I visited a workshop that equips small film crews. It buys bare camera quadcopters, fits its own video gear and sells them ready to fly. It wants a ducted 3.5-inch FPV cinewhoop for flying indoors, close to people, and would take 2,000 a year. Picture and repair matter more to it than the last coin: upper middle of the market.

What they need:
- Blades guarded all round from the side. A touch against a wall at 1.5 m/s must break nothing. The guards must lie below both lenses.
- At most 250 mm long and wide, and under 300 g without battery, cameras and video unit.
- 7 N peak thrust per rotor with their stock propellers: 90 mm, 1.5 mm centre hole, two M2 screws 5 mm apart.
- Their 6S packs: 22.2 V, 1,100 to 1,300 mAh, 78 x 38 x 38 mm, 200 g, XT60 plug, changed without tools. At least four minutes' flight with everything aboard.
- A flight camera, 20 to 21 mm wide and 10 g, held by M2 screws in its sides, with tilt set by hand.
- An action camera of 150 g with the usual two-finger foot and M5 bolt.
- A video unit up to 33 mm square and 15 mm high, 37 g, with M2 holes on a 25.5 or 20 mm square. It draws 1 A at 9 V.
- Two video antennas: one with a stem of 3 to 3.5 mm, one T-shaped with arms 3.5 mm thick.
- A 2.4 GHz radio receiver built in. The motors must stop when the link is lost.
- It must stand level on a table with both cameras fitted.

Use is dry, indoors and out. Crews repair on location with hex keys, so propellers, guard and video unit must come off separately.

**Design reasoning**

**1. What the craft has to carry**

The craft (243 g), battery (200 g), action camera (150 g), video unit (37 g) and flight camera (10 g) make about 0.65 kg, or 6.4 N. Four rotors at 7 N give 28 N, 4.4 times the weight. Three cases size the frame:
- Full thrust: 7 N up at each motor, 43 m/s² on all it carries.
- Wall touch: 0.65 x 1.5²/2 = 0.73 J. With 5 mm of give, that is about 150 N on average.
- Landing at 0.5 m/s into 2 mm of foam: 41 N plus the weight, 47 N.

**2. Rotors under the plate, cameras above it**

Upright motors would put the blades about 19 mm above the top plate. The cameras' tilt axes lie only 3.2 and 5.7 mm above it, so the guards would stand in the flight camera's picture. I hang the motors upside down under the plate. The duct's lips then lie 20 mm below the flight camera's axis and 22.5 mm below the action camera's. The propellers blow down, clear of the arms.

The motors sit on a 152 mm diagonal, 107.5 mm apart. Lips of 105.4 mm leave 2.1 mm between rings, and the craft is 213 mm wide. The rear antenna holder makes it 220 mm long.

**3. One duct instead of four**

Four separate rings would each need their own posts, and a wall touch would load one arm. One moulded duct ties the rings together with ribs and curved webs and spreads the hit over five posts. It is polycarbonate, for toughness, with 1.5 mm walls. The throat is 92.6 mm round a 90 mm propeller, 1.3 mm a side. Above it a bell mouth of about 6.5 mm radius leads the air in.

Polycarbonate creeps under a screw, so each boss holds a brass sleeve that carries the clamping load. The sleeve's end is only 4.5 mm² (4 mm outside, 3.2 mm inside), so I hold the preload to about 500 N, or 110 MPa. The screws have nylon locking patches, because liquid thread locker would craze the duct.

**4. A flat truss for the main plate**

The top plate is 3.5 mm phenolic laminate. It insulates the battery joints below it and lets the receiver's signal through. Arms 6.4 mm wide run to the motors. Struts, a nose fork and rear stays close them into triangles.

Taken alone, an arm reaches 41.6 mm from strut to motor: 7 x 41.6 / (6.4 x 3.5²/6) = 22 MPa. At a modulus of 8 GPa it would lift 0.9 mm and swing the propeller 0.7 mm sideways, of a 1.3 mm gap. A roll as in section 5 can add 0.5 mm, so clearance isn't shown: the swing must be worked out with stays and fork, and the arms widened if it uses up the gap. Even with the roll's 8 MPa, static strength is enough against about 100 MPa in bending, but stiffness is this material's weak side. Carbon-fibre laminate would be several times stiffer, but it conducts and screens the antenna.

**5. Direct drive at 38,000 rpm**

A gear would add mass and noise. A 2006 outrunner of 2,150 rpm/V turns 47,700 rpm free at 22.2 V and about 38,000 loaded.
- **Torque needed:** 7 N through a 90 mm disc takes about 150 W ideally. At half that efficiency it is 300 W, or 75 mN·m.
- **Torque available:** 4.44 mN·m/A gives 44 mN·m at the rated 10 A and 89 at the 20 A peak. Full thrust is for bursts.
- **Bearings:** a roll of 600°/s at full speed tilts the rotor with about 0.11 N·m. Over 6.4 mm between bearing centres, that is 17 N on each 3 x 7 x 3 bearing.

The bearings' outer rings are pressed into the aluminium base. The ground shaft slides through the inner ones, so one screw frees the bell. Fourteen magnets sit in a steel ring on an aluminium cap. The propeller screws to the cap, so the shaft carries no drive torque.

**6. Mounts that keep the picture steady**

These mounts are TPU.
- **Flight camera:** two blocks slide on slots and take cameras from 19.6 to 23.2 mm wide.
- **Action camera:** three prongs rise through a window from a base under the plate. The camera's pull, 0.15 x 43 = 6.5 N, presses the base down on its four screws, whose brass inserts bear on the plate. The inserts' grip in the TPU then carries the camera.
- **Stem antenna:** it snaps into a tower at the rear, over the receiver's tray.
- **T antenna:** it lies in two eyes behind the tail, 6.7 mm outside the rings. A backward bump reaches them first, so they and the antenna must bend unbroken, still to be tested.

The action camera sits 51 mm ahead of centre and moves the balance 12 mm forward. Each front rotor then hovers at about 1.95 N, far below 7 N. The antenna tower lets the battery slide back at most 15 mm from the craft's centre, which makes up for less than half of that, so the front motors carry the difference.

**7. A bay for the video unit, and a foot**

The unit hangs in the middle of the duct on a 2 mm bottom plate with both hole squares. Two 29 mm posts of its own carry the plate, since posts shared with the duct would bring the video unit off before the guard. The plate's edge stays 0.5 mm clear of the rings, so the duct drops past plate, unit and foot. The lowest parts above this plate, the capacitor and the receiver's wires, leave about 16.5 mm. Foam 4 mm thick and 63 mm long under this plate keeps the balance point over the foot with both cameras fitted.

**8. One board and short wires**

One board carries the flight controller and four speed controllers. It hangs on silicone grommets, turned 45° so that each edge faces a motor. Three 20 AWG wires run under each arm in a sleeve. The 14 AWG battery leads are tied to the rear left arm, so a pull on the plug doesn't reach the solder. The receiver's wires have a slack loop. A separate 9 V converter gives the video socket 1.5 A, so a video fault costs only the picture.

**Making, at 2,000 a year**
- Plates: routed and drilled, with inner corners rounded or relieved for a 2 mm cutter.
- Duct: injection moulded, parted at its deck, 1° draft on its walls.
- TPU mounts: moulded, 2° draft and 0.6° on faces that fit.
- Standoffs, motor bases, caps, flux rings and shafts: turned. The bases, caps and rings are also milled, the shafts hardened and ground.
- Pads: die cut, self-adhesive.
- Control board: FR4, etched, placed and reflowed.
- Bought: stators, magnets, bearings, propellers, receiver, capacitor, plug, straps, sleeves, inserts and screws.

**Assembly**
1. Bond shaft and cap, press on the flux ring, bond the magnets, balance.
2. Press the bearings into the base, bond the stator, slide in the rotor, fit O-ring, washer and screw.
3. Screw the motors under the plate. Add wire sleeves, battery pads, mounts and standoffs.
4. Hang the board. Thread the straps, solder the wires, plug in the receiver and tie the battery leads.
5. Fit bottom plate and landing pad. Slide the tail holder onto the duct, raise both past the plate and fit the brass sleeves.
6. Check each motor's direction, then fit the propellers.

**Service:** two screws free a propeller, two the bottom plate with the video unit, and five the duct. The T antenna's lead lies above the duct, and its holder slides off the duct's tail.

**Check against the brief**
- Side guard: met. The blades turn 13 to 19.4 mm above the floor, inside the rings' 10.5 to 21.7 mm, but the rings are open above and below.
- Guards below both lenses: met. The lower tilt axis is 20 mm above the lips.
- Wall touch at 1.5 m/s: missed. A ring that gives 5 mm strikes the blades, 1.3 mm away. The rings need a soft bumper outside and must themselves yield less than the 0.6 mm that the propeller's swing at full thrust leaves of that gap, and less still in a roll; both have to be worked out, and add width and weight.
- Size: met as modelled, 220 x 213 mm, which leaves 30 mm of length for the bumper.
- Mass: met as modelled, 243 g. With propellers I estimate 252 g, to be weighed. Whether the bumper and stiffer rings stay within the other 48 g must still be checked.
- Seat for their stock propellers: met, with a 1.5 mm pin and two M2 threads 5 mm apart.
- Receiver built in: met.
- Thrust of 7 N: to be tested.
- Flight time: to be tested. Hover takes about 164 W at 40 % overall efficiency, so with the video unit's 9 W added, 80 % of an 1,100 mAh pack lasts nearly seven minutes.
- Battery change without tools: met, by two straps. The 78 mm pack has 100 mm between prongs and tower.
- Flight camera width: met. Its tilt range is to be tested.
- Action camera foot and both antennas: met by size (3.2 mm gaps, 5.2 mm bolt hole, 2.7 mm snap socket, 4 mm eyes). Their hold, and the action camera's tilt ahead of the battery, are to be tested.
- Video unit: met for size, holes and supply.
- Stop on a lost link: to be tested.
- Standing level: to be tested. The balance point stays over the foam but ahead of its middle, so the front squeezes more and the craft may lean a degree or two. If it does, it needs firmer foam.
- Separate repair: met. Propellers, guard and video unit each have their own screws, and the guard passes the video unit's plate with 0.5 mm to spare.
- Cost: not costed.

Open before release:
- The phenolic arms may pass vibration to the picture. If test flights show it, they must be stiffened.
- The board has no heat sink and relies on the rotors' air. In still air, full current would overheat it. From 90 °C at a thermistor among the transistors, the flight controller cuts all four motors' current alike, since one cut alone could tip the craft. It leaves each the rated 10 A, good for about 4.1 N, twice what a front rotor needs to hover. That costs thrust; the limit has to be tested, and a heat sink added if 10 A still overheats the board.
- Four motors at peak draw 80 A through a 60 A plug, so only in bursts. How long it bears that must be measured, and the flight controller's current limit set to suit.
- A full pack of 25.2 V would leave 30 V transistors 4.8 V for spikes, and one that fails can set the pack on fire. The board has 40 V ones, which leave 14.8 V. Two conduct at a time, so at 3.2 mΩ, 1.4 times that when hot, they lose 3.6 W a motor at 20 A, as 30 V ones of that resistance would. Switching adds to this, which the test of the heat limit must cover.
- There is no fuse, and the plug is the only isolator. The workshop must be asked whether that will do close to people.

**A guard that can reach the blades**

The model that follows has neither the bumper nor the stiffer rings yet. Both hold up its release, because people are close.

design.py (build123d, millimetres) builds the pieces and their assembly, and ends with product, the parts list, where each made piece names the folder of its shop programs. Its other words: bodies: what moves as one, the first standing still; joins: how the copies of a body hold; joints: a tree, each at 0 in the pose drawn; cables: drawn only; order: each copy with the way it comes from, and how far; show: about six seconds of the product at work; in_place: wound, tied or threaded where it sits; yearly: how many are made in a year; spec: the ratings, loads, sizes and flows of such a product; drives: what moves each axis; tools: tool points with their payload; balances: it walks, flies, swims or balances; tolerances: datums, sizes and fits that matter, by piece. Part 1 of 2:

FILE: design.py
"""Guarded 3.5-inch camera quadcopter for a 6S battery: nose toward -Y, left side toward +X."""
from math import atan2, cos, degrees, hypot, pi, radians, sin, sqrt, tan

from build123d import *


# Layout
WHEELBASE = 152
MOTOR_XY = WHEELBASE / 2 / sqrt(2)
MOTORS = {"front left": (1, -1), "front right": (-1, -1), "rear right": (-1, 1), "rear left": (1, 1)}
NOSE_X, NOSE_Y = 15.25, -92.5
SIDE_X, CENTRE_Y, TAIL_Y = 45, 35.5, 86
NOSE_POSTS = [(NOSE_X, NOSE_Y), (-NOSE_X, NOSE_Y)]
SIDE_POSTS = [(SIDE_X, 0), (-SIDE_X, 0)]
BAY_POSTS = [(0, -CENTRE_Y), (0, CENTRE_Y)]
DUCT_POSTS = NOSE_POSTS + SIDE_POSTS + [(0, TAIL_Y)]
POSTS = DUCT_POSTS + BAY_POSTS
M2, M2_PITCH, M2_CLEAR, M2_AF, M2_NUT_H = 2, 0.4, 2.2, 4, 1.6
M3, M3_PITCH, M3_CLEAR = 3, 0.5, 3.2
EDGE = 0.2

# Heights over the floor
FOOT_T = 4
BOTTOM_T = 2
BAY_Z = FOOT_T + BOTTOM_T
DUCT_Z, DECK_Z, LIP_Z = 10.5, 20, 21.7
STANDOFF_L = 15
PLATE_Z = DECK_Z + STANDOFF_L
PLATE_T = 3.5
TOP_Z = PLATE_Z + PLATE_T

# Duct
BORE_R, LIP_R, WALL, DRAFT = 46.3, 52.7, 1.5, 1
THROAT_Z, LIP_EDGE_Z = 15.2, 19.8
WAIST_X, WAIST_R, WAIST_HALF = 84, 60, 24  # curved webs at both sides and at the tail
BOW_Y, BOW_R, BOW_HALF = -93.7, 210, 36  # web across the nose
BROW_Y, BROW_HALF = -90.3, 25  # flange on the nose web
RIB_AT, RIB_T = (SIDE_X, 59), 1.2  # ribs across each gap between two rings
BAY_RIB_Y = 42  # the inner ribs ahead of and behind the bay clear the bottom plate
BOSS_D, SEAT_D = 6.6, 5.8
LIMITER_D, LIMITER_PLAY = 4, 0.05  # brass sleeves keep the screws' load off the plastic

# Standoff
STANDOFF_D, STANDOFF_WAIST, STANDOFF_BAND, STANDOFF_THREAD, STANDOFF_CHAMFER = 5.4, 4.7, 1.2, 6, 0.2

# Top plate
ARM_W, STRUT_W, SIDE_PAD_D, TIP_R = 6.4, 5.2, 7.2, 3.25
MOTOR_PCD, MOTOR_RELIEF, MOTOR_PAD_R = 12, 6.4, 2.6
NOTCH_X, NOTCH_Y, FORK_Y = 7, -64, -69
FORK_IN, FORK_OUT = NOSE_X - TIP_R, NOSE_X + TIP_R
SPINE_FRONT, SPINE_MID, SPINE_REAR, SPINE_Y = 13.2, 17.3, 11.7, 58.5
BEAM_IN, BEAM_OUT, LOBE_X = 15.7, 25.3, 22.3
STAY_ROOT_Y, STAY_WINDOW_Y, STAY_TIP_X = 44.7, 36.6, 47
TAIL_TIP_Y = 97.5
TAIL_WINDOW = [(7.7, 41, 2.5), (6.6, 56, 8)]
TAIL_WINDOW_TIP = 84
SLOT_W = 3.2
TIE_SLOT_X, TIE_SLOT_Y, TIE_SLOT_L = 6.6, -29.5, 14.4
STRAP_X, STRAP_SLOT_Y, STRAP_SLOT_L = 12.5, (-4, 24.8), 21.6
CUTTER_R = 1.1

# Bottom plate and landing pad
VIDEO_Y, BOTTOM_REACH, BOTTOM_RIM, BOTTOM_NECK = 4, 31, 4.5, 9
BOTTOM_PLAY = 0.5  # between the plate and the rings' lips, which pass it when the duct comes off
VIDEO_PATTERNS = (25.5, 20)  # M2 squares of video units, turned 45 degrees
VENT_D, FOOT_Y, FOOT_INSET, FOOT_RELIEF = 11, 31.5, 1.5, 4.6

# Battery pads
PAD_W, PAD_T, PAD_R, PAD_NOTCH_R = 22, 2.5, 3.5, 3.7
FRONT_PAD_Y, REAR_PAD_Y = (-18, 10.5), (17.5, 31.5)

# Camera blocks
BLOCK_X, BLOCK_Y, BLOCK_W, BLOCK_L, BLOCK_H, BLOCK_R = 15.4, -77, 7.8, 18, 6.6, 2
BLOCK_SCREW_Y, BLOCK_TRAVEL, BLOCK_RECESS, BLOCK_RECESS_W = 6.1, 1.8, 0.6, 3.8
BLOCK_ROUND, TICK_Y, TICK_L, TICK_W, TICK_DEEP = 0.5, 3, 1.2, 0.5, 0.2  # ticks at both ends of the slots' travel
CAMERA_Z, CAMERA_SLOT_L, CAMERA_HEAD_W, CAMERA_CHEEK = 3.2, 6, 4, 3

# Action camera mount: GoPro three-prong face with its M5 bolt
PRONG_Y, PRONG_Z, PRONG_R = -51, 44.2, 5.7
PRONG_SPAN, PRONG_MID, PRONG_GAP = 18.2, 3, 3.2
PRONG_HOLE, PRONG_NUT_AF, PRONG_NUT_DEEP = 5.2, 8.1, 2.4
MOUNT_X, MOUNT_Y, MOUNT_T, EAR_D = 9, (-61.7, -39.5), 4.6, 6.8
MOUNT_FLOOR, MOUNT_POCKET_W, MOUNT_POCKET_L = 2, 4.6, 13  # cored out under each prong
INSERT_D, INSERT_HOLE, INSERT_L = 3, 2.8, 4  # knurled brass M2, pressed in hot, flush with the face on the plate
SOFT_PLAY, SOFT_DRAFT, SEAT_DRAFT = 0.2, 2, 0.6  # of all TPU pieces; faces that fit or grip have the smaller draft

# Antenna mount with the receiver's tray
TRAY_SCREW_Y, TRAY_W, TRAY_Y, TRAY_H, TRAY_WALL = 57.7, 14, (42, 63), 7.6, 1.4
TOWER_Y, TOWER_W, TOWER_L, TOWER_TOP, TOWER_LEAN = 54.6, 9.4, 7, 50.5, 25
TOWER_CAP_L, TOWER_CHAMFER, TOWER_HOLLOW_W = 4, 0.8, 5.8
TOWER_BACK = TOWER_Y + TOWER_L
TOWER_TIP = TOWER_BACK + (TOWER_TOP - TOP_Z) * tan(radians(TOWER_LEAN))
SOCKET_BORE, SOCKET_MOUTH, SOCKET_L = 2.7, 2.2, 10  # snaps round a video antenna's stem of 3 to 3.5
SOCKET_AXIS, SOCKET_JAW, SOCKET_LEAD_IN = 1.75, 1.8, 30  # the axis lies behind the tower's back
RECEIVER_W, RECEIVER_T, RECEIVER_Y = 10, 2.4, 48.8

# Tail holder
TAIL_LEAF, TAIL_COLLAR_T, TAIL_COLLAR_D, TAIL_BACK_W, TAIL_BACK_T = 1.5, 1.8, 8.8, 5, 3
EYE_X, EYE_Y, EYE_Z, EYE_D, EYE_BORE, EYE_W = 15.1, 23, 16.4, 8.2, 4, 5.6
TAIL_ARM_W, TAIL_ARM_H, TAIL_BRACE_W, EYE_ROUND = 2.6, 6.4, 1.6, 1.2
TAIL_KEEL_Y, TAIL_HOLE_Y, TAIL_HOLE_D = 15, 8.6, 2.6  # keels under the arms; the way of the antenna's lead
TAIL_FACE, TAIL_COLLAR_Z = BOSS_D / 2 + SOFT_PLAY, DECK_Z + SOFT_PLAY / 2
TAIL_HAND = (EYE_X - 0.5, EYE_Y - EYE_D / 2 + 0.6)
TAIL_BRACE_H = TAIL_COLLAR_T - 2 * EDGE
TAIL_BRACE_ENDS = [(TAIL_COLLAR_D / 2 - 1, 1.6, TAIL_COLLAR_Z + TAIL_COLLAR_T - EDGE), (*TAIL_HAND, EYE_Z + TAIL_ARM_H / 2 - EDGE)]  # x, y, top

# Motor 2006, 2150 rpm/V: z runs from the mounting face toward the propeller
BASE_FACE_D, BASE_NECK_D, BASE_RIM_D, BASE_FLARE_R, BASE_H, BASE_LAND = 17.2, 18.2, 22.6, 7, 4.9, 0.5
BASE_FLOOR, BASE_DISH_D = 3.8, 18.8
WIRE_NOTCH_W, WIRE_NOTCH_X, WIRE_NOTCH_Z = 5.2, 6, 1.2
TUBE_D, STATOR_SEAT_D, BEARING_SHOULDER_D = 8.96, 9.8, 6
BEARING_BORE, BEARING_D, BEARING_W, BEARING_RING_D = 3, 7, 3, 4.3  # 683
STATOR_D, STATOR_BORE, STATOR_H, STATOR_Z, TEETH = 20, 9, 6, 6.2, 12
TUBE_H = 11
BALL_D, BALL_CIRCLE, BALL_PLAY = 1.2, 5, 0.02  # the balls run in a groove of the inner ring, which they hold both ways
BEARING_SEAT_D, BEARING_FIT = BEARING_D - 0.01, "JS6"  # a light press that leaves the balls their play
BEARING_Z = (1.6, TUBE_H - BEARING_W)
YOKE_D, TOOTH_W, SHOE_T, SLOT_MOUTH, COIL_END = 11.4, 1.5, 0.8, 1.2, 1.2
POLES, AIR_GAP, MAGNET_W, GLUE_GAP = 14, 0.2, 4, 0.02
COMB_H, COMB_PLAY = 1.5, 0.1  # the cap's teeth, which space the magnets
RING_D, RING_BORE, RING_Z, RING_H = 25.2, 23.2, 5.8, 7.7
TABS, TAB_H, TAB_GAP = 6, 0.7, 6
CAP_Z = STATOR_Z + STATOR_H - COMB_H
CAP_PRESS, CAP_FIT, CAP_RELIEF_W = 0.03, "JS7", 0.5  # the spigot in the ring's bore, both held to this band
FLANGE_D, FLANGE_Z, FLANGE_BORE = 23.8, 13.4, 24.2  # the cap stops on the ring's shoulder
CAP_FLOOR_Z, CAP_RIM_Z, CAP_CROWN_Z, MOTOR_H = 13.8, 14.7, 15.3, 15.8
CAP_RECESS_D, HUB_D, SPOKES, SPOKE_W, WINDOW_R = 21, 8.4, 6, 1.8, (4.8, 10.3)
SHAFT_PLAY = 0.01  # the ground journal slides through both inner rings, so that the bell goes in and comes off without a press
SHAFT_D, SHAFT_Z, SHAFT_THREAD = BEARING_BORE - SHAFT_PLAY, 0.8, 4
COLLAR_D, COLLAR_T, HUB_BORE = 4, 0.5, 2
HUB_Z, HUB_SEAT_D = TUBE_H + COLLAR_T, HUB_BORE - GLUE_GAP  # bonded, so that no hoop stress lies on the propeller's threads
PUTTY_T, PUTTY_H, PUTTY_ARC = 0.8, 1.2, 20  # amount and angle as the balancing machine finds them
PIN_D, PIN_L, PROP_PCD = 1.5, 4, 5  # T-mount propeller seat
ORING_CORD, WASHER_D, WASHER_T = 1, 5, 0.3  # the cord is squeezed by a fifth

# Propeller, 90 mm with 3 inches of pitch
PROP_D, PROP_PITCH, BLADES, PROP_HUB_D, PROP_HUB_H = 90, 76, 3, 9.6, 5
BLADE_ROWS = [(4, 4.4, 1.3), (9, 6.6, 1.2), (16, 10.5, 1.1), (25, 13.5, 1), (34, 13.5, 0.9), (41, 10.5, 0.7), (PROP_D / 2 - EDGE, 6, 0.5)]  # radius, chord, thickness
BLADE_STEEPEST, BLADE_Z = 36, 3

# Control board: X toward the rear left motor, Y toward the rear right one
BOARD_Y, BOARD_Z, BOARD_T = -4, 28.4, 1.6
BOARD_W, BOARD_CORNER = 40, 7
BOARD_PATTERN, BOARD_HOLE = 25.5, 3.2
BOARD_TAB, BOARD_TAB_FROM, BOARD_NOSE = 24, 6, 8  # the front corner carries the sockets, the rear one the supply
BOARD_NOTCH, BOARD_NOTCH_R = 17.8, 3.2  # leaves the board 2 mm to float beside the front standoff
PHASE_AT, PHASE_PITCH, PHASE_HOLE = 18.2, 4.2, 1.6
BATTERY_AT, BATTERY_PADS, BATTERY_HOLE = 21.2, (9.2, 14.8), 2.4
CAPACITOR_AT, CAPACITOR_FROM, CAPACITOR_PITCH, CAPACITOR_HOLE = 22.5, 7.9, 5, 0.9
CAPACITOR_D, CAPACITOR_L, CAPACITOR_LEAD, CAPACITOR_Y, CAPACITOR_Z, TAPE_W = 10, 12.5, 0.6, 27.6, 27.6, 6
RECEIVER_SOCKET, RECEIVER_PITCH = (10.1, 18.4), 1.2  # Molex Pico-EZmate, four ways, on the underside
GROMMET_D, GROMMET_L = 4.8, 8

# Leads, plug and straps
PHASE_D, LEAD_D, SIGNAL_D = 1.5, 3.4, 0.8  # 20, 14 and 30 AWG
SLEEVE_FROM, SLEEVE_L, SLEEVE_W, SLEEVE_H, SLEEVE_WALL = 27, 16, 7, 2.4, 0.3
RECEIVER_LOOP = [(-9, 22, 24, 1, 0.3), (-3, 25, 23, 0.2, 1), (3, 28, 24.6, 0.8, 0.6), (5, 35.5, 29.6, 1, 0), (3, 42, 31.8, 1, 0)]  # x, y, z, and how the four wires lie abreast
TIE_AT, TIE_W, TIE_T, TIE_HEAD = 41.5, 2.5, 1, 4.4  # along the rear left arm
PLUG_AT, PLUG_HEADING, PLUG_RISE = (47.8, 54.2, 46.5), 29, 8
PLUG_W, PLUG_H, PLUG_L, PLUG_COVER_L, PLUG_WALL = 15.8, 8.2, 14, 10.5, 0.7  # XT60
PLUG_COLLAR, PLUG_TONGUE, PLUG_TONGUE_R, PLUG_GRIPS, PLUG_GRIP_PITCH = 0.9, 1, 4, 3, 2.2
PLUG_PITCH, PLUG_PIN_D, PLUG_MOUTH, PLUG_KEY = 7.2, 3.5, 8, 2.6
STRAP_W, STRAP_T, BUCKLE_WIRE, BUCKLE_BARS, BUCKLE_W, BUCKLE_TILT = 15, 1.8, 1.5, 6.8, 19.4, 69
STITCH_PITCH, STITCH_L, STITCH_W, STITCH_INSET = 3.2, 2.2, 0.5, 1.3
STRAP_ROOT = [(-STRAP_X, TOP_Z), (-12.1, 41.2)]
FRONT_STRAP = {"y": -11, "skew": 0, "buckle": (24, 57.2), "before": [(-9.5, 44), (-2.5, 48.7), (9, 54.2), (17, 56.7)],
               "after": [(31, 56), (40, 53.3), (48.5, 51.5), (54.5, 55), (56.5, 61.5), (53, 68), (45, 70.1), (34.6, 67.9), (22, 61.9), (9, 56.8), (-2.5, 51.3), (-10, 46.6), (-15.5, 43)]}
REAR_STRAP = {"y": 17.3, "skew": 0.15, "buckle": (19.8, 58.3), "before": [(-9.5, 44.4), (-3, 49), (5, 54), (13, 57.3)],
              "after": [(26, 58.1), (34, 57.6), (44, 58.8), (49.3, 63), (51.1, 69.6), (48, 75.2), (41.3, 76.7), (33.8, 74.4), (21, 66.6), (5, 56.9), (-3, 51.8), (-10, 47), (-14.5, 43.6)]}

FOOT, HANG = (Align.CENTER, Align.CENTER, Align.MIN), (Align.CENTER, Align.CENTER, Align.MAX)
SLOPE, SOFT_SLOPE, SEAT_SLOPE = (tan(radians(a)) for a in (DRAFT, SOFT_DRAFT, SEAT_DRAFT))


def rounded(corners):
    """A face from corners (x, y, radius)."""
    with BuildSketch(mode=Mode.PRIVATE) as shape:
        with BuildLine():
            Polyline([c[:2] for c in corners], close=True)
        make_face()
        for x, y, radius in corners:
            if radius:
                fillet(shape.vertices().sort_by_distance((x, y, 0))[0], radius)
    face = shape.face()
    return face if face.normal_at().Z > 0 else -face


def both_sides(corners):
    return [(-x, y, r) for x, y, r in reversed(corners) if x] + corners


def board_to_craft(u, v, z):
    return ((u - v) / sqrt(2), BOARD_Y + (u + v) / sqrt(2), z)


MOTOR_CENTRES = [(sx * MOTOR_XY, sy * MOTOR_XY) for sx, sy in MOTORS.values()]
MOTOR_HOLES = [(x + MOTOR_PCD / 2 * cos(k * pi / 2), y + MOTOR_PCD / 2 * sin(k * pi / 2)) for x, y in MOTOR_CENTRES for k in range(4)]
BOARD_HOLES = [(su * BOARD_PATTERN / 2, sv * BOARD_PATTERN / 2) for su, sv in MOTORS.values()]
BOARD_SCREWS = [board_to_craft(u, v, 0)[:2] for u, v in BOARD_HOLES]
BLOCK_SCREWS = [(side * (BLOCK_X - BLOCK_TRAVEL / 2), BLOCK_Y + end * BLOCK_SCREW_Y) for side in (1, -1) for end in (1, -1)]
MOUNT_SCREWS = [(side * MOUNT_X, y) for y in MOUNT_Y for side in (1, -1)]
TRAY_SCREWS = [(side * MOUNT_X, TRAY_SCREW_Y) for side in (1, -1)]
VIDEO_HOLES = [(side / sqrt(2) * cos(k * pi / 2), VIDEO_Y + side / sqrt(2) * sin(k * pi / 2)) for side in VIDEO_PATTERNS for k in range(4)]
PHASE_PADS = [[(PHASE_AT * cos(a) - k * PHASE_PITCH * sin(a), PHASE_AT * sin(a) + k * PHASE_PITCH * cos(a)) for k in (-1, 0, 1)]
              for a in (atan2(sy, sx) - pi / 4 for sx, sy in MOTORS.values())]
CAPACITOR_PADS = [(CAPACITOR_FROM + k * CAPACITOR_PITCH * sqrt(2), CAPACITOR_AT) for k in (1, 0)]
CAPACITOR_X = sum(board_to_craft(*pad, 0)[0] for pad in CAPACITOR_PADS) / 2


# Frame

def make_top_plate():
    m, arm, strut = MOTOR_XY, ARM_W / sqrt(2), STRUT_W / sqrt(2)
    pad = MOTOR_PCD / 2 + MOTOR_PAD_R
    point = MOTOR_PCD / 2 + MOTOR_PAD_R * sqrt(2)
    nose = NOSE_X - NOSE_Y
    waist = (SIDE_X + strut + arm) / 2
    lobe = LOBE_X - SPINE_MID
    outline = [(NOTCH_X, NOTCH_Y, 2), (FORK_IN, FORK_Y, 3), (FORK_IN, FORK_IN - nose - TIP_R * sqrt(2), TIP_R),
               (nose + TIP_R * sqrt(2) - m - pad, -m - pad, 4), (m + point - pad, -m - pad, MOTOR_PAD_R), (m + point, -m, MOTOR_PAD_R),
               (m + point - pad, pad - m, MOTOR_PAD_R), (m + arm - pad, pad - m, 4), (waist, arm - waist, 5.5), (SIDE_X + strut, 0, 2),
               (waist, waist - arm, 5.5), (m + arm - pad, m - pad, 4), (m + point - pad, m - pad, MOTOR_PAD_R), (m + point, m, MOTOR_PAD_R),
               (m, m + point, MOTOR_PAD_R), (m - ARM_W, m + point - ARM_W, 6), (SPINE_REAR, STAY_ROOT_Y, 3), (SPINE_REAR, SPINE_Y, 6), (0, TAIL_TIP_Y, TIP_R)]
    front_window = [(SPINE_FRONT, -BEAM_OUT, 2.5), (SPINE_FRONT, -SPINE_Y, 8), (FORK_OUT, FORK_Y, 6), (FORK_OUT, FORK_OUT - nose + arm, CUTTER_R),
                    (m - pad, m - pad - nose + arm, 3), (m - pad, pad - m - arm, 3), (BEAM_OUT - arm, -BEAM_OUT, 4)]
    side_window = [(SIDE_X - strut, 0, 1.5), (SIDE_X - strut - SPINE_MID, SPINE_MID, 2), (SPINE_MID, SPINE_MID, 2), (SPINE_MID, BOARD_Y + 1.5 * lobe, 3),
                   (LOBE_X, BOARD_Y + lobe / 2, 1.5), (LOBE_X, BOARD_Y - lobe / 2, 1.5), (SPINE_MID, BOARD_Y - 1.5 * lobe, 1.5),
                   (SPINE_MID + 3, -BEAM_IN, 2), (SIDE_X - strut - BEAM_IN, -BEAM_IN, 2)]
    rear_window = [(BEAM_OUT - arm, BEAM_OUT, 2), (STAY_TIP_X, STAY_TIP_X + arm, CUTTER_R), (SPINE_MID, STAY_WINDOW_Y, 2), (SPINE_MID, BEAM_OUT, 2)]
    with BuildPart() as plate:
        with BuildSketch():
            add(rounded(both_sides(outline)))
            with Locations(*SIDE_POSTS):
                Circle(SIDE_PAD_D / 2)
            for window in (front_window, side_window, rear_window):
                for side in (1, -1):
                    add(rounded([(side * x, y, r) for x, y, r in window]), mode=Mode.SUBTRACT)
            add(rounded(both_sides(TAIL_WINDOW + [(0, TAIL_WINDOW_TIP, CUTTER_R)])), mode=Mode.SUBTRACT)
            with Locations((0, PRONG_Y)):  # window for the prongs, its corners relieved
                Rectangle(PRONG_SPAN + SOFT_PLAY * 2, 2 * (PRONG_R + SOFT_PLAY), mode=Mode.SUBTRACT)
                with GridLocations(PRONG_SPAN + SOFT_PLAY * 2, 2 * (PRONG_R + SOFT_PLAY - CUTTER_R) - EDGE, 2, 2):
                    Circle(CUTTER_R, mode=Mode.SUBTRACT)
            with Locations(*[(side * TIE_SLOT_X, TIE_SLOT_Y) for side in (1, -1)]):
                SlotOverall(TIE_SLOT_L, SLOT_W, rotation=90, mode=Mode.SUBTRACT)
            with Locations(*[(side * STRAP_X, y) for y in STRAP_SLOT_Y for side in (1, -1)]):
                SlotOverall(STRAP_SLOT_L, SLOT_W, rotation=90, mode=Mode.SUBTRACT)
        extrude(amount=PLATE_T)
        with Locations(*MOTOR_CENTRES):
            Hole(MOTOR_RELIEF / 2)
        with Locations(*POSTS):
            Hole(M3_CLEAR / 2)
        with Locations(*MOTOR_HOLES, *BOARD_SCREWS, *BLOCK_SCREWS, *MOUNT_SCREWS, *TRAY_SCREWS):
            Hole(M2_CLEAR / 2)
    return plate.part


def bottom_outline(end, inset=0):
    half, reach = BOTTOM_NECK - inset, BOTTOM_REACH - inset * sqrt(2)
    with BuildSketch(mode=Mode.PRIVATE) as outline:
        add(rounded(both_sides([(half, -end, 4 - inset), (half, VIDEO_Y + half - reach, 7), (reach, VIDEO_Y, 4 - inset),
                                (half, VIDEO_Y + reach - half, 7), (half, end, 4 - inset)])))
        with Locations(*MOTOR_CENTRES):  # lets the duct pass
            Circle(LIP_R + BOTTOM_PLAY + inset, mode=Mode.SUBTRACT)
    return outline.sketch


def make_bottom_plate():
    with BuildPart() as plate:
        with BuildSketch():
            add(bottom_outline(CENTRE_Y + BOTTOM_RIM))
            with Locations((0, VIDEO_Y)):
                Circle(VENT_D / 2, mode=Mode.SUBTRACT)
        extrude(amount=BOTTOM_T)
        with Locations(*BAY_POSTS):
            Hole(M3_CLEAR / 2)
        with Locations(*VIDEO_HOLES):
            Hole(M2_CLEAR / 2)
    return plate.part


def make_landing_pad():
    """Reaches from one bay screw to the other, so that the craft stands level with a camera on its nose."""
    far, near = (side / sqrt(2) for side in VIDEO_PATTERNS)
    with BuildPart() as pad:
        with BuildSketch():
            add(bottom_outline(FOOT_Y, FOOT_INSET))
            with Locations((0, VIDEO_Y)):
                Circle(VENT_D / 2, mode=Mode.SUBTRACT)
                with PolarLocations((far + near) / 2, 4):  # leaves the video unit's screws free
                    SlotCenterToCenter(far - near, FOOT_RELIEF, mode=Mode.SUBTRACT)
        extrude(amount=FOOT_T)
    return pad.part


def battery_pad(front, rear, notches):
    with BuildPart() as pad:
        with BuildSketch() as shape:
            with Locations((0, (front + rear) / 2)):
                RectangleRounded(PAD_W, rear - front, PAD_R)
            with Locations(*[(0, y) for y in notches]):
                Circle(PAD_NOTCH_R, mode=Mode.SUBTRACT)
            fillet([v for v in shape.vertices() if abs(abs(v.X) - PAD_NOTCH_R) < EDGE], 2)
        extrude(amount=PAD_T)
    return pad.part


def make_front_battery_pad():
    return battery_pad(*FRONT_PAD_Y, FRONT_PAD_Y)


def make_rear_battery_pad():
    return battery_pad(*REAR_PAD_Y, REAR_PAD_Y[1:])


def make_standoff(length=STANDOFF_L):
    end, waist, bore, c = STANDOFF_D / 2, STANDOFF_WAIST / 2, (M3 - M3_PITCH) / 2, STANDOFF_CHAMFER
    with BuildPart() as standoff:
        with BuildSketch(Plane.XZ):
            with BuildLine():
                Polyline((end, STANDOFF_BAND), (end, c), (end - c, 0), (bore, 0), (bore, length), (end - c, length), (end, length - c), (end, length - STANDOFF_BAND))
                ThreePointArc((end, length - STANDOFF_BAND), (waist, length / 2), (end, STANDOFF_BAND))
            make_face()
        revolve()
        with Locations((0, 0, 0), (0, 0, length - STANDOFF_THREAD)):
            Cylinder(M3 / 2, STANDOFF_THREAD, align=FOOT, mode=Mode.SUBTRACT)
    return standoff.part


def make_bay_standoff():
    """Carries the bottom plate past the duct."""
    return make_standoff(PLATE_Z - BAY_Z)


def duct_ring():
    """One ring: a short throat under a bell mouth."""
    lean = (THROAT_Z - DUCT_Z) * SLOPE
    inner, outer = BORE_R + lean, BORE_R + WALL + lean
    with BuildPart(mode=Mode.PRIVATE) as ring:
        with BuildSketch(Plane.XZ):
            with BuildLine():
                Polyline((inner, THROAT_Z), (BORE_R, DUCT_Z), (BORE_R + WALL, DUCT_Z), (outer, THROAT_Z))
                TangentArc((outer, THROAT_Z), (LIP_R, LIP_EDGE_Z), tangent=(SLOPE, 1))
                Polyline((LIP_R, LIP_EDGE_Z), (LIP_R, LIP_Z - 0.7))
                TangentArc((LIP_R, LIP_Z - 0.7), (LIP_R - 0.7, LIP_Z), tangent=(0, 1))
                TangentArc((inner, THROAT_Z), (LIP_R - 0.7, LIP_Z), tangent=(SLOPE, 1))
            make_face()
        revolve()
    return ring.part


def duct_throat():
    """What a ring encloses under the deck, out to the middle of its wall."""
    middle = BORE_R + WALL / 2
    with BuildPart(mode=Mode.PRIVATE) as throat:
        with BuildSketch(Plane.XZ):
            Polygon((0, DUCT_Z), (middle, DUCT_Z), (middle + 0.2, THROAT_Z + 1), (middle + 2.2, DECK_Z), (0, DECK_Z), align=None)
        revolve()
    return throat.part


def duct_web(apex, radius, half):
    """A drafted wall that crosses the X axis at apex and curves outward to both sides."""
    lean, turn = (DECK_Z - DUCT_Z) * SLOPE / 2, degrees(half / radius)
    with BuildPart(mode=Mode.PRIVATE) as web:
        with BuildSketch(Plane.XZ.rotated((0, 0, 180 - turn))):
            Polygon((radius - WALL / 2 + lean, DUCT_Z), (radius + WALL / 2 - lean, DUCT_Z), (radius + WALL / 2 + lean, DECK_Z), (radius - WALL / 2 - lean, DECK_Z), align=None)
        revolve(revolution_arc=2 * turn)
    return web.part.moved(Location((apex + radius, 0, 0)))


def make_duct():
    gap, bore = 2 * (MOTOR_XY - BORE_R) + 2 * SEAT_D, (LIMITER_D + LIMITER_PLAY) / 2
    with BuildPart() as duct:
        with PolarLocations(0, 3, 0, 270):
            add(duct_web(WAIST_X, WAIST_R, WAIST_HALF))
        add(duct_web(-BOW_Y, BOW_R, BOW_HALF), rotation=(0, 0, -90))
        with BuildSketch(Plane.XY.offset(DECK_Z)):  # ribs between the rings
            with Locations(*[(side * x, 0) for x in RIB_AT for side in (1, -1)]):
                Rectangle(RIB_T, gap)
            with Locations(*[(0, side * y) for y in (BAY_RIB_Y, RIB_AT[1]) for side in (1, -1)]):
                Rectangle(gap, RIB_T)
        extrude(amount=DUCT_Z - DECK_Z, taper=DRAFT)
        with BuildSketch(Plane.XY.offset(DECK_Z)):  # decks over the ribs, and the nose flange
            with Locations(*[(side * sum(RIB_AT) / 2, 0) for side in (1, -1)]):
                Rectangle(RIB_AT[1] - RIB_AT[0], gap)
            with Locations(*[(0, side * (BAY_RIB_Y + RIB_AT[1]) / 2) for side in (1, -1)]):
                Rectangle(gap, RIB_AT[1] - BAY_RIB_Y)
            with Locations((0, BROW_Y)):
                Rectangle(2 * BROW_HALF, gap, align=(Align.CENTER, Align.MAX))
            with Locations((0, BOW_Y - BOW_R)):
                Circle(BOW_R - WALL, mode=Mode.SUBTRACT)
        extrude(amount=-WALL)
        with Locations(*[(x, y, DUCT_Z) for x, y in DUCT_POSTS]):
            Cone(BOSS_D / 2 - (DECK_Z - DUCT_Z) * SLOPE * 0.6, BOSS_D / 2, DECK_Z - DUCT_Z, align=FOOT)
        with Locations(*MOTOR_CENTRES):
            add(duct_throat(), mode=Mode.SUBTRACT)
            add(duct_ring())
        with Locations(*[(x, y, DECK_Z) for x, y in DUCT_POSTS]):
            Cone(SEAT_D / 2, SEAT_D / 2 + EDGE, 2 * WALL, align=FOOT, mode=Mode.SUBTRACT)  # seats for the standoffs
        with Locations(*[(x, y, BAY_Z) for x, y in DUCT_POSTS]):
            Cone(bore + (DECK_Z - BAY_Z) * SLOPE * 0.6, bore, DECK_Z - BAY_Z, align=FOOT, mode=Mode.SUBTRACT)
    return duct.part


def make_limiter(foot):
    return tube(LIMITER_D, M3_CLEAR, DECK_Z - foot)


# Mounts

def camera_slot(reach=BLOCK_W):
    """Room for the camera's M2 side screw and its head."""
    with BuildPart(mode=Mode.PRIVATE) as slot:
        for x, width, length in ((-BLOCK_W / 2, M2_CLEAR, CAMERA_CHEEK), (CAMERA_CHEEK - BLOCK_W / 2, CAMERA_HEAD_W, reach)):
            with BuildSketch(Plane.YZ.offset(x)):
                with Locations((0, CAMERA_Z)):
                    SlotOverall(CAMERA_SLOT_L + width - M2_CLEAR, width)
            extrude(amount=length, taper=-SEAT_DRAFT)
    return slot.part


def make_camera_block():
    with BuildPart() as block:
        with BuildSketch():
            RectangleRounded(BLOCK_W, BLOCK_L, BLOCK_R)
        extrude(amount=BLOCK_H, taper=SOFT_DRAFT)
        fillet(block.edges().group_by(Axis.Z)[-1], BLOCK_ROUND)
        with BuildSketch():
            with GridLocations(0, 2 * BLOCK_SCREW_Y, 1, 2):
                SlotCenterToCenter(BLOCK_TRAVEL, M2_CLEAR)
        extrude(amount=BLOCK_H, taper=-SEAT_DRAFT, mode=Mode.SUBTRACT)
        with Locations((0, 0, BLOCK_H - TICK_DEEP)):
            with GridLocations(BLOCK_TRAVEL, 2 * TICK_Y, 2, 2):
                Box(TICK_W, TICK_L, TICK_DEEP, align=FOOT, mode=Mode.SUBTRACT)
        with BuildSketch(Plane.XY.offset(BLOCK_H)):
            with GridLocations(0, 2 * BLOCK_SCREW_Y, 1, 2):
                SlotCenterToCenter(BLOCK_TRAVEL, BLOCK_RECESS_W)
        extrude(amount=-BLOCK_RECESS, mode=Mode.SUBTRACT)
        add(camera_slot(), mode=Mode.SUBTRACT)
    return block.part


def insert_holes(places):
    """Seats for the threaded inserts, cored on downward."""
    with BuildPart(mode=Mode.PRIVATE) as holes:
        with Locations(*[(x, y, PLATE_Z - INSERT_L) for x, y in places]):
            Cylinder(INSERT_HOLE / 2, INSERT_L, align=FOOT)
            Cone(INSERT_HOLE / 2 + TRAY_H * SOFT_SLOPE, INSERT_HOLE / 2, TRAY_H, align=HANG)
    return holes.part


def make_insert():
    with BuildPart() as insert:
        Cylinder(INSERT_D / 2, INSERT_L, align=HANG)
        Hole(M2 / 2)
    return insert.part


def prong_bore(reach=PRONG_SPAN):
    """Room for the camera's M5 bolt and its nut."""
    with BuildPart(mode=Mode.PRIVATE) as bore:
        with BuildSketch(Plane.YZ.offset(-PRONG_SPAN / 2 - 1)):
            with Locations((PRONG_Y, PRONG_Z)):
                Circle(PRONG_HOLE / 2)
        extrude(amount=PRONG_SPAN, taper=-SEAT_DRAFT)
        with BuildSketch(Plane.YZ.offset(PRONG_SPAN / 2 - PRONG_NUT_DEEP)):
            with Locations((PRONG_Y, PRONG_Z)):
                RegularPolygon(PRONG_NUT_AF / 2, 6, major_radius=False, rotation=90)
        extrude(amount=reach, taper=-SEAT_DRAFT)
    return bore.part


def make_action_mount():
    outer, root = (PRONG_SPAN - PRONG_MID) / 2 - PRONG_GAP, 2 * (PRONG_Z - PLATE_Z) * SEAT_SLOPE
    with BuildPart() as mount:
        with BuildSketch(Plane.XY.offset(PLATE_Z)):
            for x, width in ((0, PRONG_MID), ((PRONG_SPAN - outer) / 2, outer), ((outer - PRONG_SPAN) / 2, outer)):
                with Locations((x, PRONG_Y)):
                    Rectangle(width + root, 2 * PRONG_R + root)
        extrude(amount=PRONG_Z + PRONG_R - PLATE_Z + 1, taper=SEAT_DRAFT)
        with BuildSketch(Plane.YZ):  # round tops
            with Locations((PRONG_Y, PRONG_Z)):
                Rectangle(3 * PRONG_R, 2 * PRONG_R, align=(Align.CENTER, Align.MIN))
                Circle(PRONG_R + EDGE / 10, mode=Mode.SUBTRACT)
        extrude(amount=PRONG_SPAN, both=True, mode=Mode.SUBTRACT)
        with BuildSketch(Plane.XY.offset(PLATE_Z)):  # base under the plate
            with Locations((0, sum(MOUNT_Y) / 2 - 1)):
                Rectangle(PRONG_SPAN + 2, MOUNT_Y[1] - MOUNT_Y[0] + 2)
            with Locations(*MOUNT_SCREWS):
                Circle(EAR_D / 2)
        extrude(amount=-MOUNT_T, taper=SOFT_DRAFT)
        with BuildSketch(Plane.XY.offset(PLATE_Z - MOUNT_FLOOR)):
            with Locations((0, PRONG_Y)):
                with GridLocations(MOUNT_POCKET_W + TRAY_WALL, 0, 3, 1):
                    RectangleRounded(MOUNT_POCKET_W, MOUNT_POCKET_L, 1)
        extrude(amount=-MOUNT_T, taper=-SOFT_DRAFT, mode=Mode.SUBTRACT)
        add(prong_bore(), mode=Mode.SUBTRACT)
        add(insert_holes(MOUNT_SCREWS), mode=Mode.SUBTRACT)
    return mount.part


def tower_back(inset, reach):
    """What lies behind the tower's leaning back, or behind a face inset from it."""
    back = TOWER_BACK - inset
    with BuildPart(mode=Mode.PRIVATE) as behind:
        with BuildSketch(Plane.YZ):
            Polygon((back, PLATE_Z - inset), (back + reach, PLATE_Z - inset), (back + reach, TOWER_TOP), (TOWER_TIP - inset, TOWER_TOP), (back, TOP_Z), align=None)
        extrude(amount=TOWER_W * 0.7, both=True)
    return behind.part


def antenna_socket():
    """Two jaws along the tower's back; the antenna's lead drops from their foot through the plate's window."""
    lean, half = radians(TOWER_LEAN), SOCKET_BORE / 2 + SOCKET_JAW
    lip = sqrt(SOCKET_BORE ** 2 - SOCKET_MOUTH ** 2) / 2
    flare = SOCKET_MOUTH / 2 + (SOCKET_JAW - lip) * tan(radians(SOCKET_LEAD_IN))
    foot = Plane((0, TOWER_BACK + SOCKET_AXIS / cos(lean), TOP_Z), x_dir=(1, 0, 0), z_dir=(0, sin(lean), cos(lean)))
    with BuildPart(mode=Mode.PRIVATE) as socket:
        with BuildSketch(foot.offset(SOCKET_L)):
            add(rounded(both_sides([(half, -SOCKET_AXIS - EDGE, 0), (half - EDGE, SOCKET_JAW, 0.6)])))
            Circle(SOCKET_BORE / 2, mode=Mode.SUBTRACT)
            add(rounded(both_sides([(SOCKET_MOUTH / 2, lip - EDGE, 0), (SOCKET_MOUTH / 2, lip + EDGE, 0), (flare, SOCKET_JAW, 0)])), mode=Mode.SUBTRACT)
        extrude(amount=-2 * SOCKET_L)
        split(bisect_by=Plane((0, TOWER_BACK, TOP_Z), z_dir=(0, -SOFT_SLOPE, 1)))
    return socket.part


def tower_hollow(reach=2 * TOWER_TOP):
    """The tower's open front, and the receiver's pocket under the plate."""
    with BuildPart(mode=Mode.PRIVATE) as hollow:
        with BuildSketch(Plane.XZ.offset(-TOWER_TIP)):
            with Locations((0, PLATE_Z - EDGE)):
                Rectangle(TOWER_HOLLOW_W, TOWER_TOP - TRAY_WALL - PLATE_Z + EDGE, align=(Align.CENTER, Align.MIN))
        extrude(amount=reach, taper=-SEAT_DRAFT)
        add(tower_back(TRAY_WALL, reach), mode=Mode.SUBTRACT)
        with BuildSketch(Plane.XZ.offset(-RECEIVER_Y - RECEIVER_W / 2 - SOFT_PLAY)):
            with Locations((0, PLATE_Z - TRAY_H + TRAY_WALL)):
                Rectangle(RECEIVER_W + 2 * SOFT_PLAY, TRAY_H, align=(Align.CENTER, Align.MIN))
        extrude(amount=reach, taper=-SEAT_DRAFT)
    return hollow.part


def make_antenna_mount():
    with BuildPart() as mount:
        with BuildSketch(Plane.XY.offset(PLATE_Z)):  # tower that leans back out of the plate's window
            with Locations((0, TOWER_Y)):
                Rectangle(TOWER_W, 3 * TOWER_L, align=(Align.CENTER, Align.MIN))
        extrude(amount=TOWER_TOP - PLATE_Z, taper=SOFT_DRAFT)
        with BuildSketch(Plane.YZ):
            Polygon((TOWER_Y, TOP_Z), (TOWER_TIP - TOWER_CAP_L, TOWER_TOP), (TOWER_Y, TOWER_TOP), align=None)
        extrude(amount=TOWER_W, both=True, mode=Mode.SUBTRACT)
        add(tower_back(0, 3 * TOWER_L), mode=Mode.SUBTRACT)
        chamfer(mount.edges().group_by(Axis.Z)[-1].filter_by(Axis.Y), TOWER_CHAMFER)
        add(antenna_socket())
        with BuildSketch(Plane.XY.offset(PLATE_Z)):
            with Locations((0, sum(TRAY_Y) / 2)):
                RectangleRounded(TRAY_W, TRAY_Y[1] - TRAY_Y[0], 1.5)
        extrude(amount=-TRAY_H, taper=SOFT_DRAFT)
        with Locations(*[(x, y, PLATE_Z) for x, y in TRAY_SCREWS]):
            Cone(EAR_D / 2 - TRAY_H * SOFT_SLOPE, EAR_D / 2, TRAY_H, align=HANG)
        with BuildSketch(Plane.XY.offset(PLATE_Z - MOUNT_FLOOR)):  # cored out under the tower
            with Locations((0, TOWER_Y + TOWER_L / 2 + 0.4)):
                RectangleRounded(TOWER_W, TOWER_L - TRAY_WALL, 1)
        extrude(amount=-TRAY_H, taper=-SOFT_DRAFT, mode=Mode.SUBTRACT)
        for room in (tower_hollow(), insert_holes(TRAY_SCREWS)):
            add(room, mode=Mode.SUBTRACT)
    return mount.part


def tail_brace(side):
    """From the collar down to an eye."""
    with BuildPart(mode=Mode.PRIVATE) as brace:
        for x, y, top in TAIL_BRACE_ENDS:
            with BuildSketch(Plane.XZ.offset(-y)):
                with Locations((side * x, top)):
                    Rectangle(TAIL_BRACE_W, TAIL_BRACE_H, align=(Align.CENTER, Align.MAX))
        loft()
    return brace.part


def make_tail_holder():
    """Clasps the duct's tail boss; its two eyes take a T antenna."""
    foot, top = DUCT_Z - TAIL_LEAF, TAIL_COLLAR_Z + TAIL_COLLAR_T
    root = (TAIL_ARM_W / 2 + EDGE, TAIL_FACE + TAIL_BACK_T / 2 + 0.4)
    with BuildPart() as holder:
        for z in (foot, top):
            with BuildSketch(Plane.XY.offset(EYE_Z)):
                with Locations((0, TAIL_FACE + TAIL_BACK_T / 2)):
                    Rectangle(TAIL_BACK_W, TAIL_BACK_T)
            extrude(amount=z - EYE_Z, taper=SOFT_DRAFT)
        for z, thickness, hole in ((DUCT_Z, -TAIL_LEAF, LIMITER_D + LIMITER_PLAY), (TAIL_COLLAR_Z, TAIL_COLLAR_T, STANDOFF_D + SOFT_PLAY)):
            with BuildSketch(Plane.XY.offset(z)):
                Circle(TAIL_COLLAR_D / 2)
                Circle(hole / 2, mode=Mode.SUBTRACT)
            extrude(amount=thickness, taper=SOFT_DRAFT)
        for side in (1, -1):
            for z in (EYE_Z + TAIL_ARM_H / 2, foot):
                with BuildSketch(Plane.XY.offset(EYE_Z)):
                    SlotCenterPoint((side * (root[0] + TAIL_HAND[0]) / 2, (root[1] + TAIL_HAND[1]) / 2), (side * TAIL_HAND[0], TAIL_HAND[1]), TAIL_ARM_W)
                extrude(amount=z - EYE_Z, taper=SOFT_DRAFT)
        with BuildSketch(Plane.YZ):  # the keels rise to the arms
            Polygon((TAIL_FACE + TAIL_BACK_T, foot), (EYE_Y, foot), (EYE_Y, EYE_Z - TAIL_ARM_H / 2), (TAIL_KEEL_Y, EYE_Z - TAIL_ARM_H / 2), align=None)
            with Locations((TAIL_HOLE_Y, EYE_Z)):
                Circle(TAIL_HOLE_D / 2)
        extrude(amount=EYE_Y, both=True, mode=Mode.SUBTRACT)
        for side in (1, -1):
            add(tail_brace(side))
            with BuildSketch(Plane.XY.offset(EYE_Z)) as section:
                with Locations((side * EYE_X, EYE_Y + EYE_BORE / 2)):
                    Rectangle(EYE_W, (EYE_D - EYE_BORE) / 2, align=(Align.CENTER, Align.MIN))
                fillet(section.vertices().group_by(Axis.Y)[-1], EYE_ROUND)
            revolve(axis=Axis((0, EYE_Y, EYE_Z), (1, 0, 0)))
    return holder.part

# Motor

def make_motor_base():
    rim_z = BASE_H - BASE_LAND
    with BuildPart() as base:
        with BuildSketch(Plane.XZ):
            with BuildLine():
                Polyline((BASE_RIM_D / 2, rim_z), (BASE_RIM_D / 2, BASE_H), (BASE_DISH_D / 2, BASE_H), (BASE_DISH_D / 2, BASE_FLOOR), (STATOR_SEAT_D / 2, BASE_FLOOR),
                         (STATOR_SEAT_D / 2, STATOR_Z), (TUBE_D / 2, STATOR_Z), (TUBE_D / 2, TUBE_H - EDGE), (TUBE_D / 2 - EDGE, TUBE_H), (0, TUBE_H), (0, 0),
                         (BASE_FACE_D / 2, 0), (BASE_NECK_D / 2, BASE_LAND))
                RadiusArc((BASE_NECK_D / 2, BASE_LAND), (BASE_RIM_D / 2, rim_z), BASE_FLARE_R)
            make_face()
        revolve()
        Cylinder(BEARING_SHOULDER_D / 2, TUBE_H, align=FOOT, mode=Mode.SUBTRACT)
        Cylinder(BEARING_SEAT_D / 2, BEARING_Z[0] + BEARING_W, align=FOOT, mode=Mode.SUBTRACT)
        with Locations((0, 0, BEARING_Z[1])):
            Cylinder(BEARING_SEAT_D / 2, BEARING_W, align=FOOT, mode=Mode.SUBTRACT)
        chamfer([e for e in base.edges().filter_by(GeomType.CIRCLE) if abs(e.radius - BEARING_SEAT_D / 2) < 0.01 and not 0.1 < e.center().Z < TUBE_H - 0.1], EDGE)
        with BuildSketch(Plane.XY.offset(WIRE_NOTCH_Z)):  # way out for the three phase wires
            with Locations((WIRE_NOTCH_X, 0)):
                RectangleRounded(BASE_RIM_D, WIRE_NOTCH_W, 2.1, align=(Align.MIN, Align.CENTER))
        extrude(amount=BASE_H, mode=Mode.SUBTRACT)
        with PolarLocations(MOTOR_PCD / 2, 4, 45):
            Cylinder(M2 / 2, BASE_FLOOR, align=FOOT, mode=Mode.SUBTRACT)
    return base.part


def make_stator_core():
    with BuildPart() as core:
        with BuildSketch(Plane.XY.offset(STATOR_Z)):
            Circle(STATOR_D / 2)
            Circle(STATOR_D / 2 - SHOE_T, mode=Mode.SUBTRACT)
            with PolarLocations(STATOR_D / 2, TEETH, 180 / TEETH):
                Rectangle(3 * SHOE_T, SLOT_MOUTH, mode=Mode.SUBTRACT)
            with PolarLocations(0, TEETH):
                Rectangle((STATOR_D - SHOE_T) / 2, TOOTH_W, align=(Align.MIN, Align.CENTER))
            Circle(YOKE_D / 2)
            Circle(STATOR_BORE / 2, mode=Mode.SUBTRACT)
        extrude(amount=STATOR_H)
    return core.part


def make_stator_winding():
    inner, outer = YOKE_D / 2 + 0.1, STATOR_D / 2 - SHOE_T - 0.3
    with BuildPart(mode=Mode.PRIVATE) as coil:
        for radius in (inner, outer):
            width = 2 * radius * tan(pi / TEETH) - 0.4
            with BuildSketch(Plane.YZ.offset(radius)):
                with Locations((0, STATOR_Z + STATOR_H / 2)):
                    RectangleRounded(width, STATOR_H + 2 * COIL_END, COIL_END)
        loft()
        with Locations((0, 0, STATOR_Z)):
            Box(2 * STATOR_D, TOOTH_W, STATOR_H, align=FOOT, mode=Mode.SUBTRACT)
    with BuildPart() as winding:
        with PolarLocations(0, TEETH):
            add(coil.part)
        with BuildSketch(Plane.XY.offset(STATOR_Z - COIL_END + 0.3)):  # the runs from coil to coil
            Circle(inner + 0.6)
            Circle(inner - 0.4, mode=Mode.SUBTRACT)
        extrude(amount=0.6)
    return winding.part


def tube(outside, bore, height):
    with BuildPart() as ring:
        with BuildSketch():
            Circle(outside / 2)
            Circle(bore / 2, mode=Mode.SUBTRACT)
        extrude(amount=height)
    return ring.part


def make_bearing_inner():
    with BuildPart() as ring:
        add(tube(BEARING_RING_D, BEARING_BORE, BEARING_W))
        with Locations((0, 0, BEARING_W / 2)):  # raceway
            Torus(BALL_CIRCLE / 2, BALL_D / 2 + BALL_PLAY, mode=Mode.SUBTRACT)
    return ring.part


def make_bearing_outer():
    with BuildPart() as ring:
        add(tube(BEARING_D, BEARING_D - 1.3, BEARING_W))
        with Locations((0, 0, 0.3)):  # cage and shields
            add(tube(BEARING_D - 1, BEARING_RING_D + 0.1, BEARING_W - 0.6))
        with Locations((0, 0, BEARING_W / 2)):  # the row of balls
            Torus(BALL_CIRCLE / 2, BALL_D / 2)
    return ring.part


def make_flux_ring():
    with BuildPart() as ring:
        with BuildSketch(Plane.XZ):
            Polygon((RING_BORE / 2 + EDGE, RING_Z), (RING_D / 2 - EDGE, RING_Z), (RING_D / 2, RING_Z + EDGE), (RING_D / 2, RING_Z + RING_H + TAB_H),
                    (FLANGE_BORE / 2, RING_Z + RING_H + TAB_H), (FLANGE_BORE / 2, FLANGE_Z), (RING_BORE / 2, FLANGE_Z), (RING_BORE / 2, RING_Z + EDGE), align=None)
        revolve()
        with Locations((0, 0, RING_Z + RING_H)):
            with PolarLocations(RING_D / 2, TABS):
                Box(TAB_GAP, TAB_GAP, TAB_H, align=FOOT, mode=Mode.SUBTRACT)
    return ring.part


def make_magnet():
    with BuildPart() as magnet:
        with BuildSketch(Plane.XY.offset(STATOR_Z)):
            Circle(RING_BORE / 2 - GLUE_GAP)
            Circle(STATOR_D / 2 + AIR_GAP, mode=Mode.SUBTRACT)
            Rectangle(RING_BORE, MAGNET_W, align=(Align.MIN, Align.CENTER), mode=Mode.INTERSECT)
        extrude(amount=STATOR_H)
    return magnet.part


def make_putty():
    with BuildPart() as putty:
        with BuildSketch(Plane.XZ.rotated((0, 0, -PUTTY_ARC / 2))):
            with Locations((CAP_RECESS_D / 2, CAP_FLOOR_Z)):
                Rectangle(PUTTY_T, PUTTY_H, align=(Align.MAX, Align.MAX))
        revolve(revolution_arc=PUTTY_ARC)
    return putty.part


def cap_windows():
    with BuildSketch(mode=Mode.PRIVATE) as windows:
        Circle(WINDOW_R[1])
        Circle(WINDOW_R[0], mode=Mode.SUBTRACT)
        with PolarLocations(0, SPOKES):
            Rectangle(FLANGE_D, SPOKE_W, align=(Align.MIN, Align.CENTER), mode=Mode.SUBTRACT)
        fillet(windows.vertices(), CUTTER_R)
    return windows.sketch


def make_bell_cap():
    spigot, flange, relief_z = (RING_BORE + CAP_PRESS) / 2, FLANGE_D / 2, FLANGE_Z - CAP_RELIEF_W
    with BuildPart() as cap:
        with BuildSketch(Plane.XZ):
            Polygon((HUB_BORE / 2, HUB_Z), (HUB_D / 2, HUB_Z), (HUB_D / 2, CAP_FLOOR_Z), (CAP_RECESS_D / 2, CAP_FLOOR_Z), (CAP_RECESS_D / 2, CAP_Z), (spigot - EDGE, CAP_Z),
                    (spigot, CAP_Z + EDGE), (spigot, relief_z), (spigot - EDGE / 2, relief_z), (spigot - EDGE / 2, FLANGE_Z), (flange, FLANGE_Z), (flange, CAP_RIM_Z - 2 * EDGE),
                    (flange - 2 * EDGE, CAP_RIM_Z), (HUB_D / 2 + MOTOR_H - CAP_CROWN_Z, CAP_CROWN_Z), (HUB_D / 2, MOTOR_H), (HUB_BORE / 2, MOTOR_H), align=None)
        revolve()
        with Locations((0, 0, CAP_Z)):  # a pocket for each magnet, which stops on its floor
            with PolarLocations(spigot, POLES):
                Box(MAGNET_W, MAGNET_W + COMB_PLAY, COMB_H, align=FOOT, mode=Mode.SUBTRACT)
        extrude(cap_windows(), amount=MOTOR_H, dir=(0, 0, 1), mode=Mode.SUBTRACT)
        with PolarLocations(PROP_PCD / 2, 2):
            Cylinder(M2 / 2, MOTOR_H, align=FOOT, mode=Mode.SUBTRACT)
    return cap.part


def make_shaft():
    seat, tip = HUB_SEAT_D / 2, MOTOR_H + PIN_L
    with BuildPart() as shaft:
        with BuildSketch(Plane.XZ):
            Polygon((0, SHAFT_Z), (SHAFT_D / 2 - EDGE / 2, SHAFT_Z), (SHAFT_D / 2, SHAFT_Z + EDGE), (SHAFT_D / 2, TUBE_H), (COLLAR_D / 2, TUBE_H), (COLLAR_D / 2, HUB_Z), (seat, HUB_Z),
                    (seat, MOTOR_H - 3 * EDGE), (PIN_D / 2, MOTOR_H - EDGE), (PIN_D / 2, tip - EDGE), (PIN_D / 2 - EDGE, tip), (0, tip), align=None)
        revolve()
        with Locations((0, 0, SHAFT_Z)):
            Cylinder(M2 / 2, SHAFT_THREAD + 1, align=FOOT, mode=Mode.SUBTRACT)
            Cylinder((M2 - M2_PITCH) / 2, SHAFT_THREAD + 2, align=FOOT, mode=Mode.SUBTRACT)
    return shaft.part


def make_oring():
    with BuildPart() as ring:
        Torus((BEARING_BORE + ORING_CORD) / 2, ORING_CORD / 2)
    return ring.part


def make_washer():
    return tube(WASHER_D, M2_CLEAR, WASHER_T)


def make_propeller():
    """Turns anticlockwise seen from +Z, so clockwise from above once it hangs upside down in the craft, and blows along +Z."""
    with BuildPart(mode=Mode.PRIVATE) as blade:
        for radius, chord, thickness in BLADE_ROWS:
            angle = min(degrees(atan2(PROP_PITCH, 2 * pi * radius)), BLADE_STEEPEST)
            with BuildSketch(Plane.YZ.offset(radius)):
                with Locations(Pos(0, min(BLADE_Z, PROP_HUB_H / 2 + (radius - BLADE_ROWS[0][0]) / 10)) * Rot(0, 0, -angle)):
                    Ellipse(chord / 2, thickness / 2)
        loft()
    with BuildPart() as propeller:
        Cylinder(PROP_HUB_D / 2, PROP_HUB_H, align=FOOT)
        with PolarLocations(0, BLADES, 90):
            add(blade.part)
        Cylinder(PIN_D / 2, PROP_HUB_H, align=FOOT, mode=Mode.SUBTRACT)
        with PolarLocations(PROP_PCD / 2, 2):
            Cylinder(M2_CLEAR / 2, PROP_HUB_H, align=FOOT, mode=Mode.SUBTRACT)
    return propeller.part


def make_reverse_propeller():
    with BuildPart() as propeller:
        add(mirror(make_propeller(), Plane.XZ, mode=Mode.PRIVATE))
    return propeller.part


# Electrics

def board_outline():
    half, cut, tab, start = BOARD_W / 2, BOARD_CORNER, BOARD_TAB, BOARD_TAB_FROM
    side = [(-tab + BOARD_NOSE, -tab, 1), (-start, -tab, 1), (-start, -half, 1), (half - cut, -half, 1), (half, cut - half, 1), (half, start, 1), (tab, start, 1)]
    side.insert(0, (-BOARD_NOTCH, BOARD_NOTCH + BOARD_NOSE - 2 * tab, 1))
    return [(-BOARD_NOTCH, -BOARD_NOTCH, BOARD_NOTCH_R)] + side + [(tab, tab, 2.5)] + [(v, u, r) for u, v, r in reversed(side)]


def make_control_board():
    with BuildPart() as board:
        with BuildSketch():
            add(rounded(board_outline()))
        extrude(amount=BOARD_T)
        for places, hole in ((BOARD_HOLES, BOARD_HOLE), (sum(PHASE_PADS, []), PHASE_HOLE), ([(BATTERY_AT, v) for v in BATTERY_PADS], BATTERY_HOLE), (CAPACITOR_PADS, CAPACITOR_HOLE)):
            with Locations(*places):
                Hole(hole / 2)
    return board.part


def make_grommet():
    with BuildPart() as grommet:
        Cylinder(GROMMET_D / 2, GROMMET_L, align=FOOT)
        chamfer(grommet.edges().filter_by(GeomType.CIRCLE), 2 * EDGE)
        with Locations((0, 0, BOARD_Z - PLATE_Z + GROMMET_L)):
            add(tube(GROMMET_D + 1, BOARD_HOLE, BOARD_T), mode=Mode.SUBTRACT)
        Hole(M2 / 2)
    return grommet.part


def make_capacitor():
    """Lies under the spine behind the board; its leads are bent down into their holes."""
    lead_z = BOARD_Z + BOARD_T + CAPACITOR_LEAD
    with BuildPart() as capacitor:
        with BuildSketch(Plane.XZ.offset(-CAPACITOR_Y)):
            with Locations((CAPACITOR_X, CAPACITOR_Z)):
                Circle(CAPACITOR_D / 2)
        extrude(amount=-CAPACITOR_L)
        fillet(capacitor.edges().filter_by(GeomType.CIRCLE), 0.6)
        for pad in CAPACITOR_PADS:
            x, y, z = board_to_craft(*pad, BOARD_Z - CAPACITOR_LEAD)
            with BuildLine():
                FilletPolyline((x, y, z), (x, y, lead_z), (x, CAPACITOR_Y + 1, lead_z), radius=CAPACITOR_LEAD)
            with BuildSketch(Plane.XY.offset(z)):
                with Locations((x, y)):
                    Circle(CAPACITOR_LEAD / 2)
            sweep()
    return capacitor.part


def make_capacitor_tape():
    with BuildPart() as tape:
        with BuildSketch(Plane.XZ.offset(1 - CAPACITOR_Y - CAPACITOR_L)):
            with Locations((CAPACITOR_X, CAPACITOR_Z)):
                Rectangle(TAPE_W, PLATE_Z - CAPACITOR_Z, align=(Align.CENTER, Align.MIN))
                Circle(CAPACITOR_D / 2, mode=Mode.SUBTRACT)
        extrude(amount=TAPE_W)
    return tape.part


def make_cable_tie():
    """Holds both battery leads against the arm, so that a pull on the plug doesn't reach the board."""
    near, far, low = -SLEEVE_W / 2, ARM_W / 2 + 2 * (LEAD_D + EDGE), PLATE_Z - SLEEVE_H
    with BuildPart() as tie:
        with BuildSketch(Plane.YZ):
            loop = rounded([(near, low, 0.8), (-near + 1, low, 2), (far, PLATE_Z - 0.8, 2), (far, TOP_Z + 0.8, 2), (-near, TOP_Z, 2), (near, TOP_Z, EDGE)])
            offset(loop, TIE_T)
            add(loop, mode=Mode.SUBTRACT)
        extrude(amount=TIE_W / 2, both=True)
        with Locations((0, near - EDGE, PLATE_Z + PLATE_T / 2 - EDGE)):  # head, beside the arm
            Box(TIE_HEAD, TIE_HEAD - TIE_T, TIE_HEAD, align=(Align.CENTER, Align.MAX, Align.CENTER))
    return tie.part


def make_receiver():
    with BuildPart() as receiver:
        Box(RECEIVER_W, RECEIVER_W, RECEIVER_T, align=FOOT)
        with Locations((0, RECEIVER_W / 4, RECEIVER_T)):  # ceramic antenna
            Box(3, 3, 3.5, align=FOOT)
    return receiver.part


def make_sleeve():
    with BuildPart() as sleeve:
        with BuildSketch(Plane.YZ.offset(SLEEVE_FROM)):
            with Locations((0, SLEEVE_H / 2)):
                SlotOverall(SLEEVE_W, SLEEVE_H)
                SlotOverall(SLEEVE_W - 2 * SLEEVE_WALL, SLEEVE_H - 2 * SLEEVE_WALL, mode=Mode.SUBTRACT)
        extrude(amount=SLEEVE_L)
    return sleeve.part


def plug_section(inset):
    w, h, key = PLUG_W / 2 - inset, PLUG_H / 2 - inset, PLUG_KEY - inset / 2
    return rounded([(w, -h, 0.4), (w, h, 0.4), (key - w, h, 0.6), (-w, h - key, 0.6), (-w, key - h, 0.6), (key - w, -h, 0.6)])


def plug_tongues():
    """Four rounded tongues of the body that reach into the cover's rim."""
    with BuildPart(mode=Mode.PRIVATE) as tongues:
        with Locations((PLUG_COVER_L + PLUG_TONGUE_R - PLUG_TONGUE, 0, 0)):
            for turn in (0, 90):
                Cylinder(PLUG_TONGUE_R, 2 * PLUG_W, rotation=(turn, 0, 0))
        with BuildSketch(Plane.YZ.offset(PLUG_COVER_L)):
            add(plug_section(-EDGE))
            add(plug_section(PLUG_WALL), mode=Mode.SUBTRACT)
        extrude(amount=-2 * PLUG_TONGUE, mode=Mode.INTERSECT)
    return tongues.part


def make_plug():
    with BuildPart() as plug:
        with BuildSketch(Plane.YZ.offset(PLUG_COVER_L)):
            add(plug_section(0))
        extrude(amount=PLUG_L)
        with BuildSketch(Plane.YZ.offset(PLUG_COVER_L)):
            add(plug_section(-EDGE))
        extrude(amount=PLUG_COLLAR)
        add(plug_tongues())
        with BuildSketch(Plane.YZ.offset(PLUG_COVER_L + PLUG_L)):
            add(plug_section(PLUG_WALL))
        extrude(amount=-PLUG_MOUTH, mode=Mode.SUBTRACT)
        with BuildSketch(Plane.YZ.offset(PLUG_COVER_L)):
            with GridLocations(PLUG_PITCH, 0, 2, 1):
                Circle(PLUG_PIN_D / 2)
        extrude(amount=PLUG_L, mode=Mode.SUBTRACT)
    return plug.part
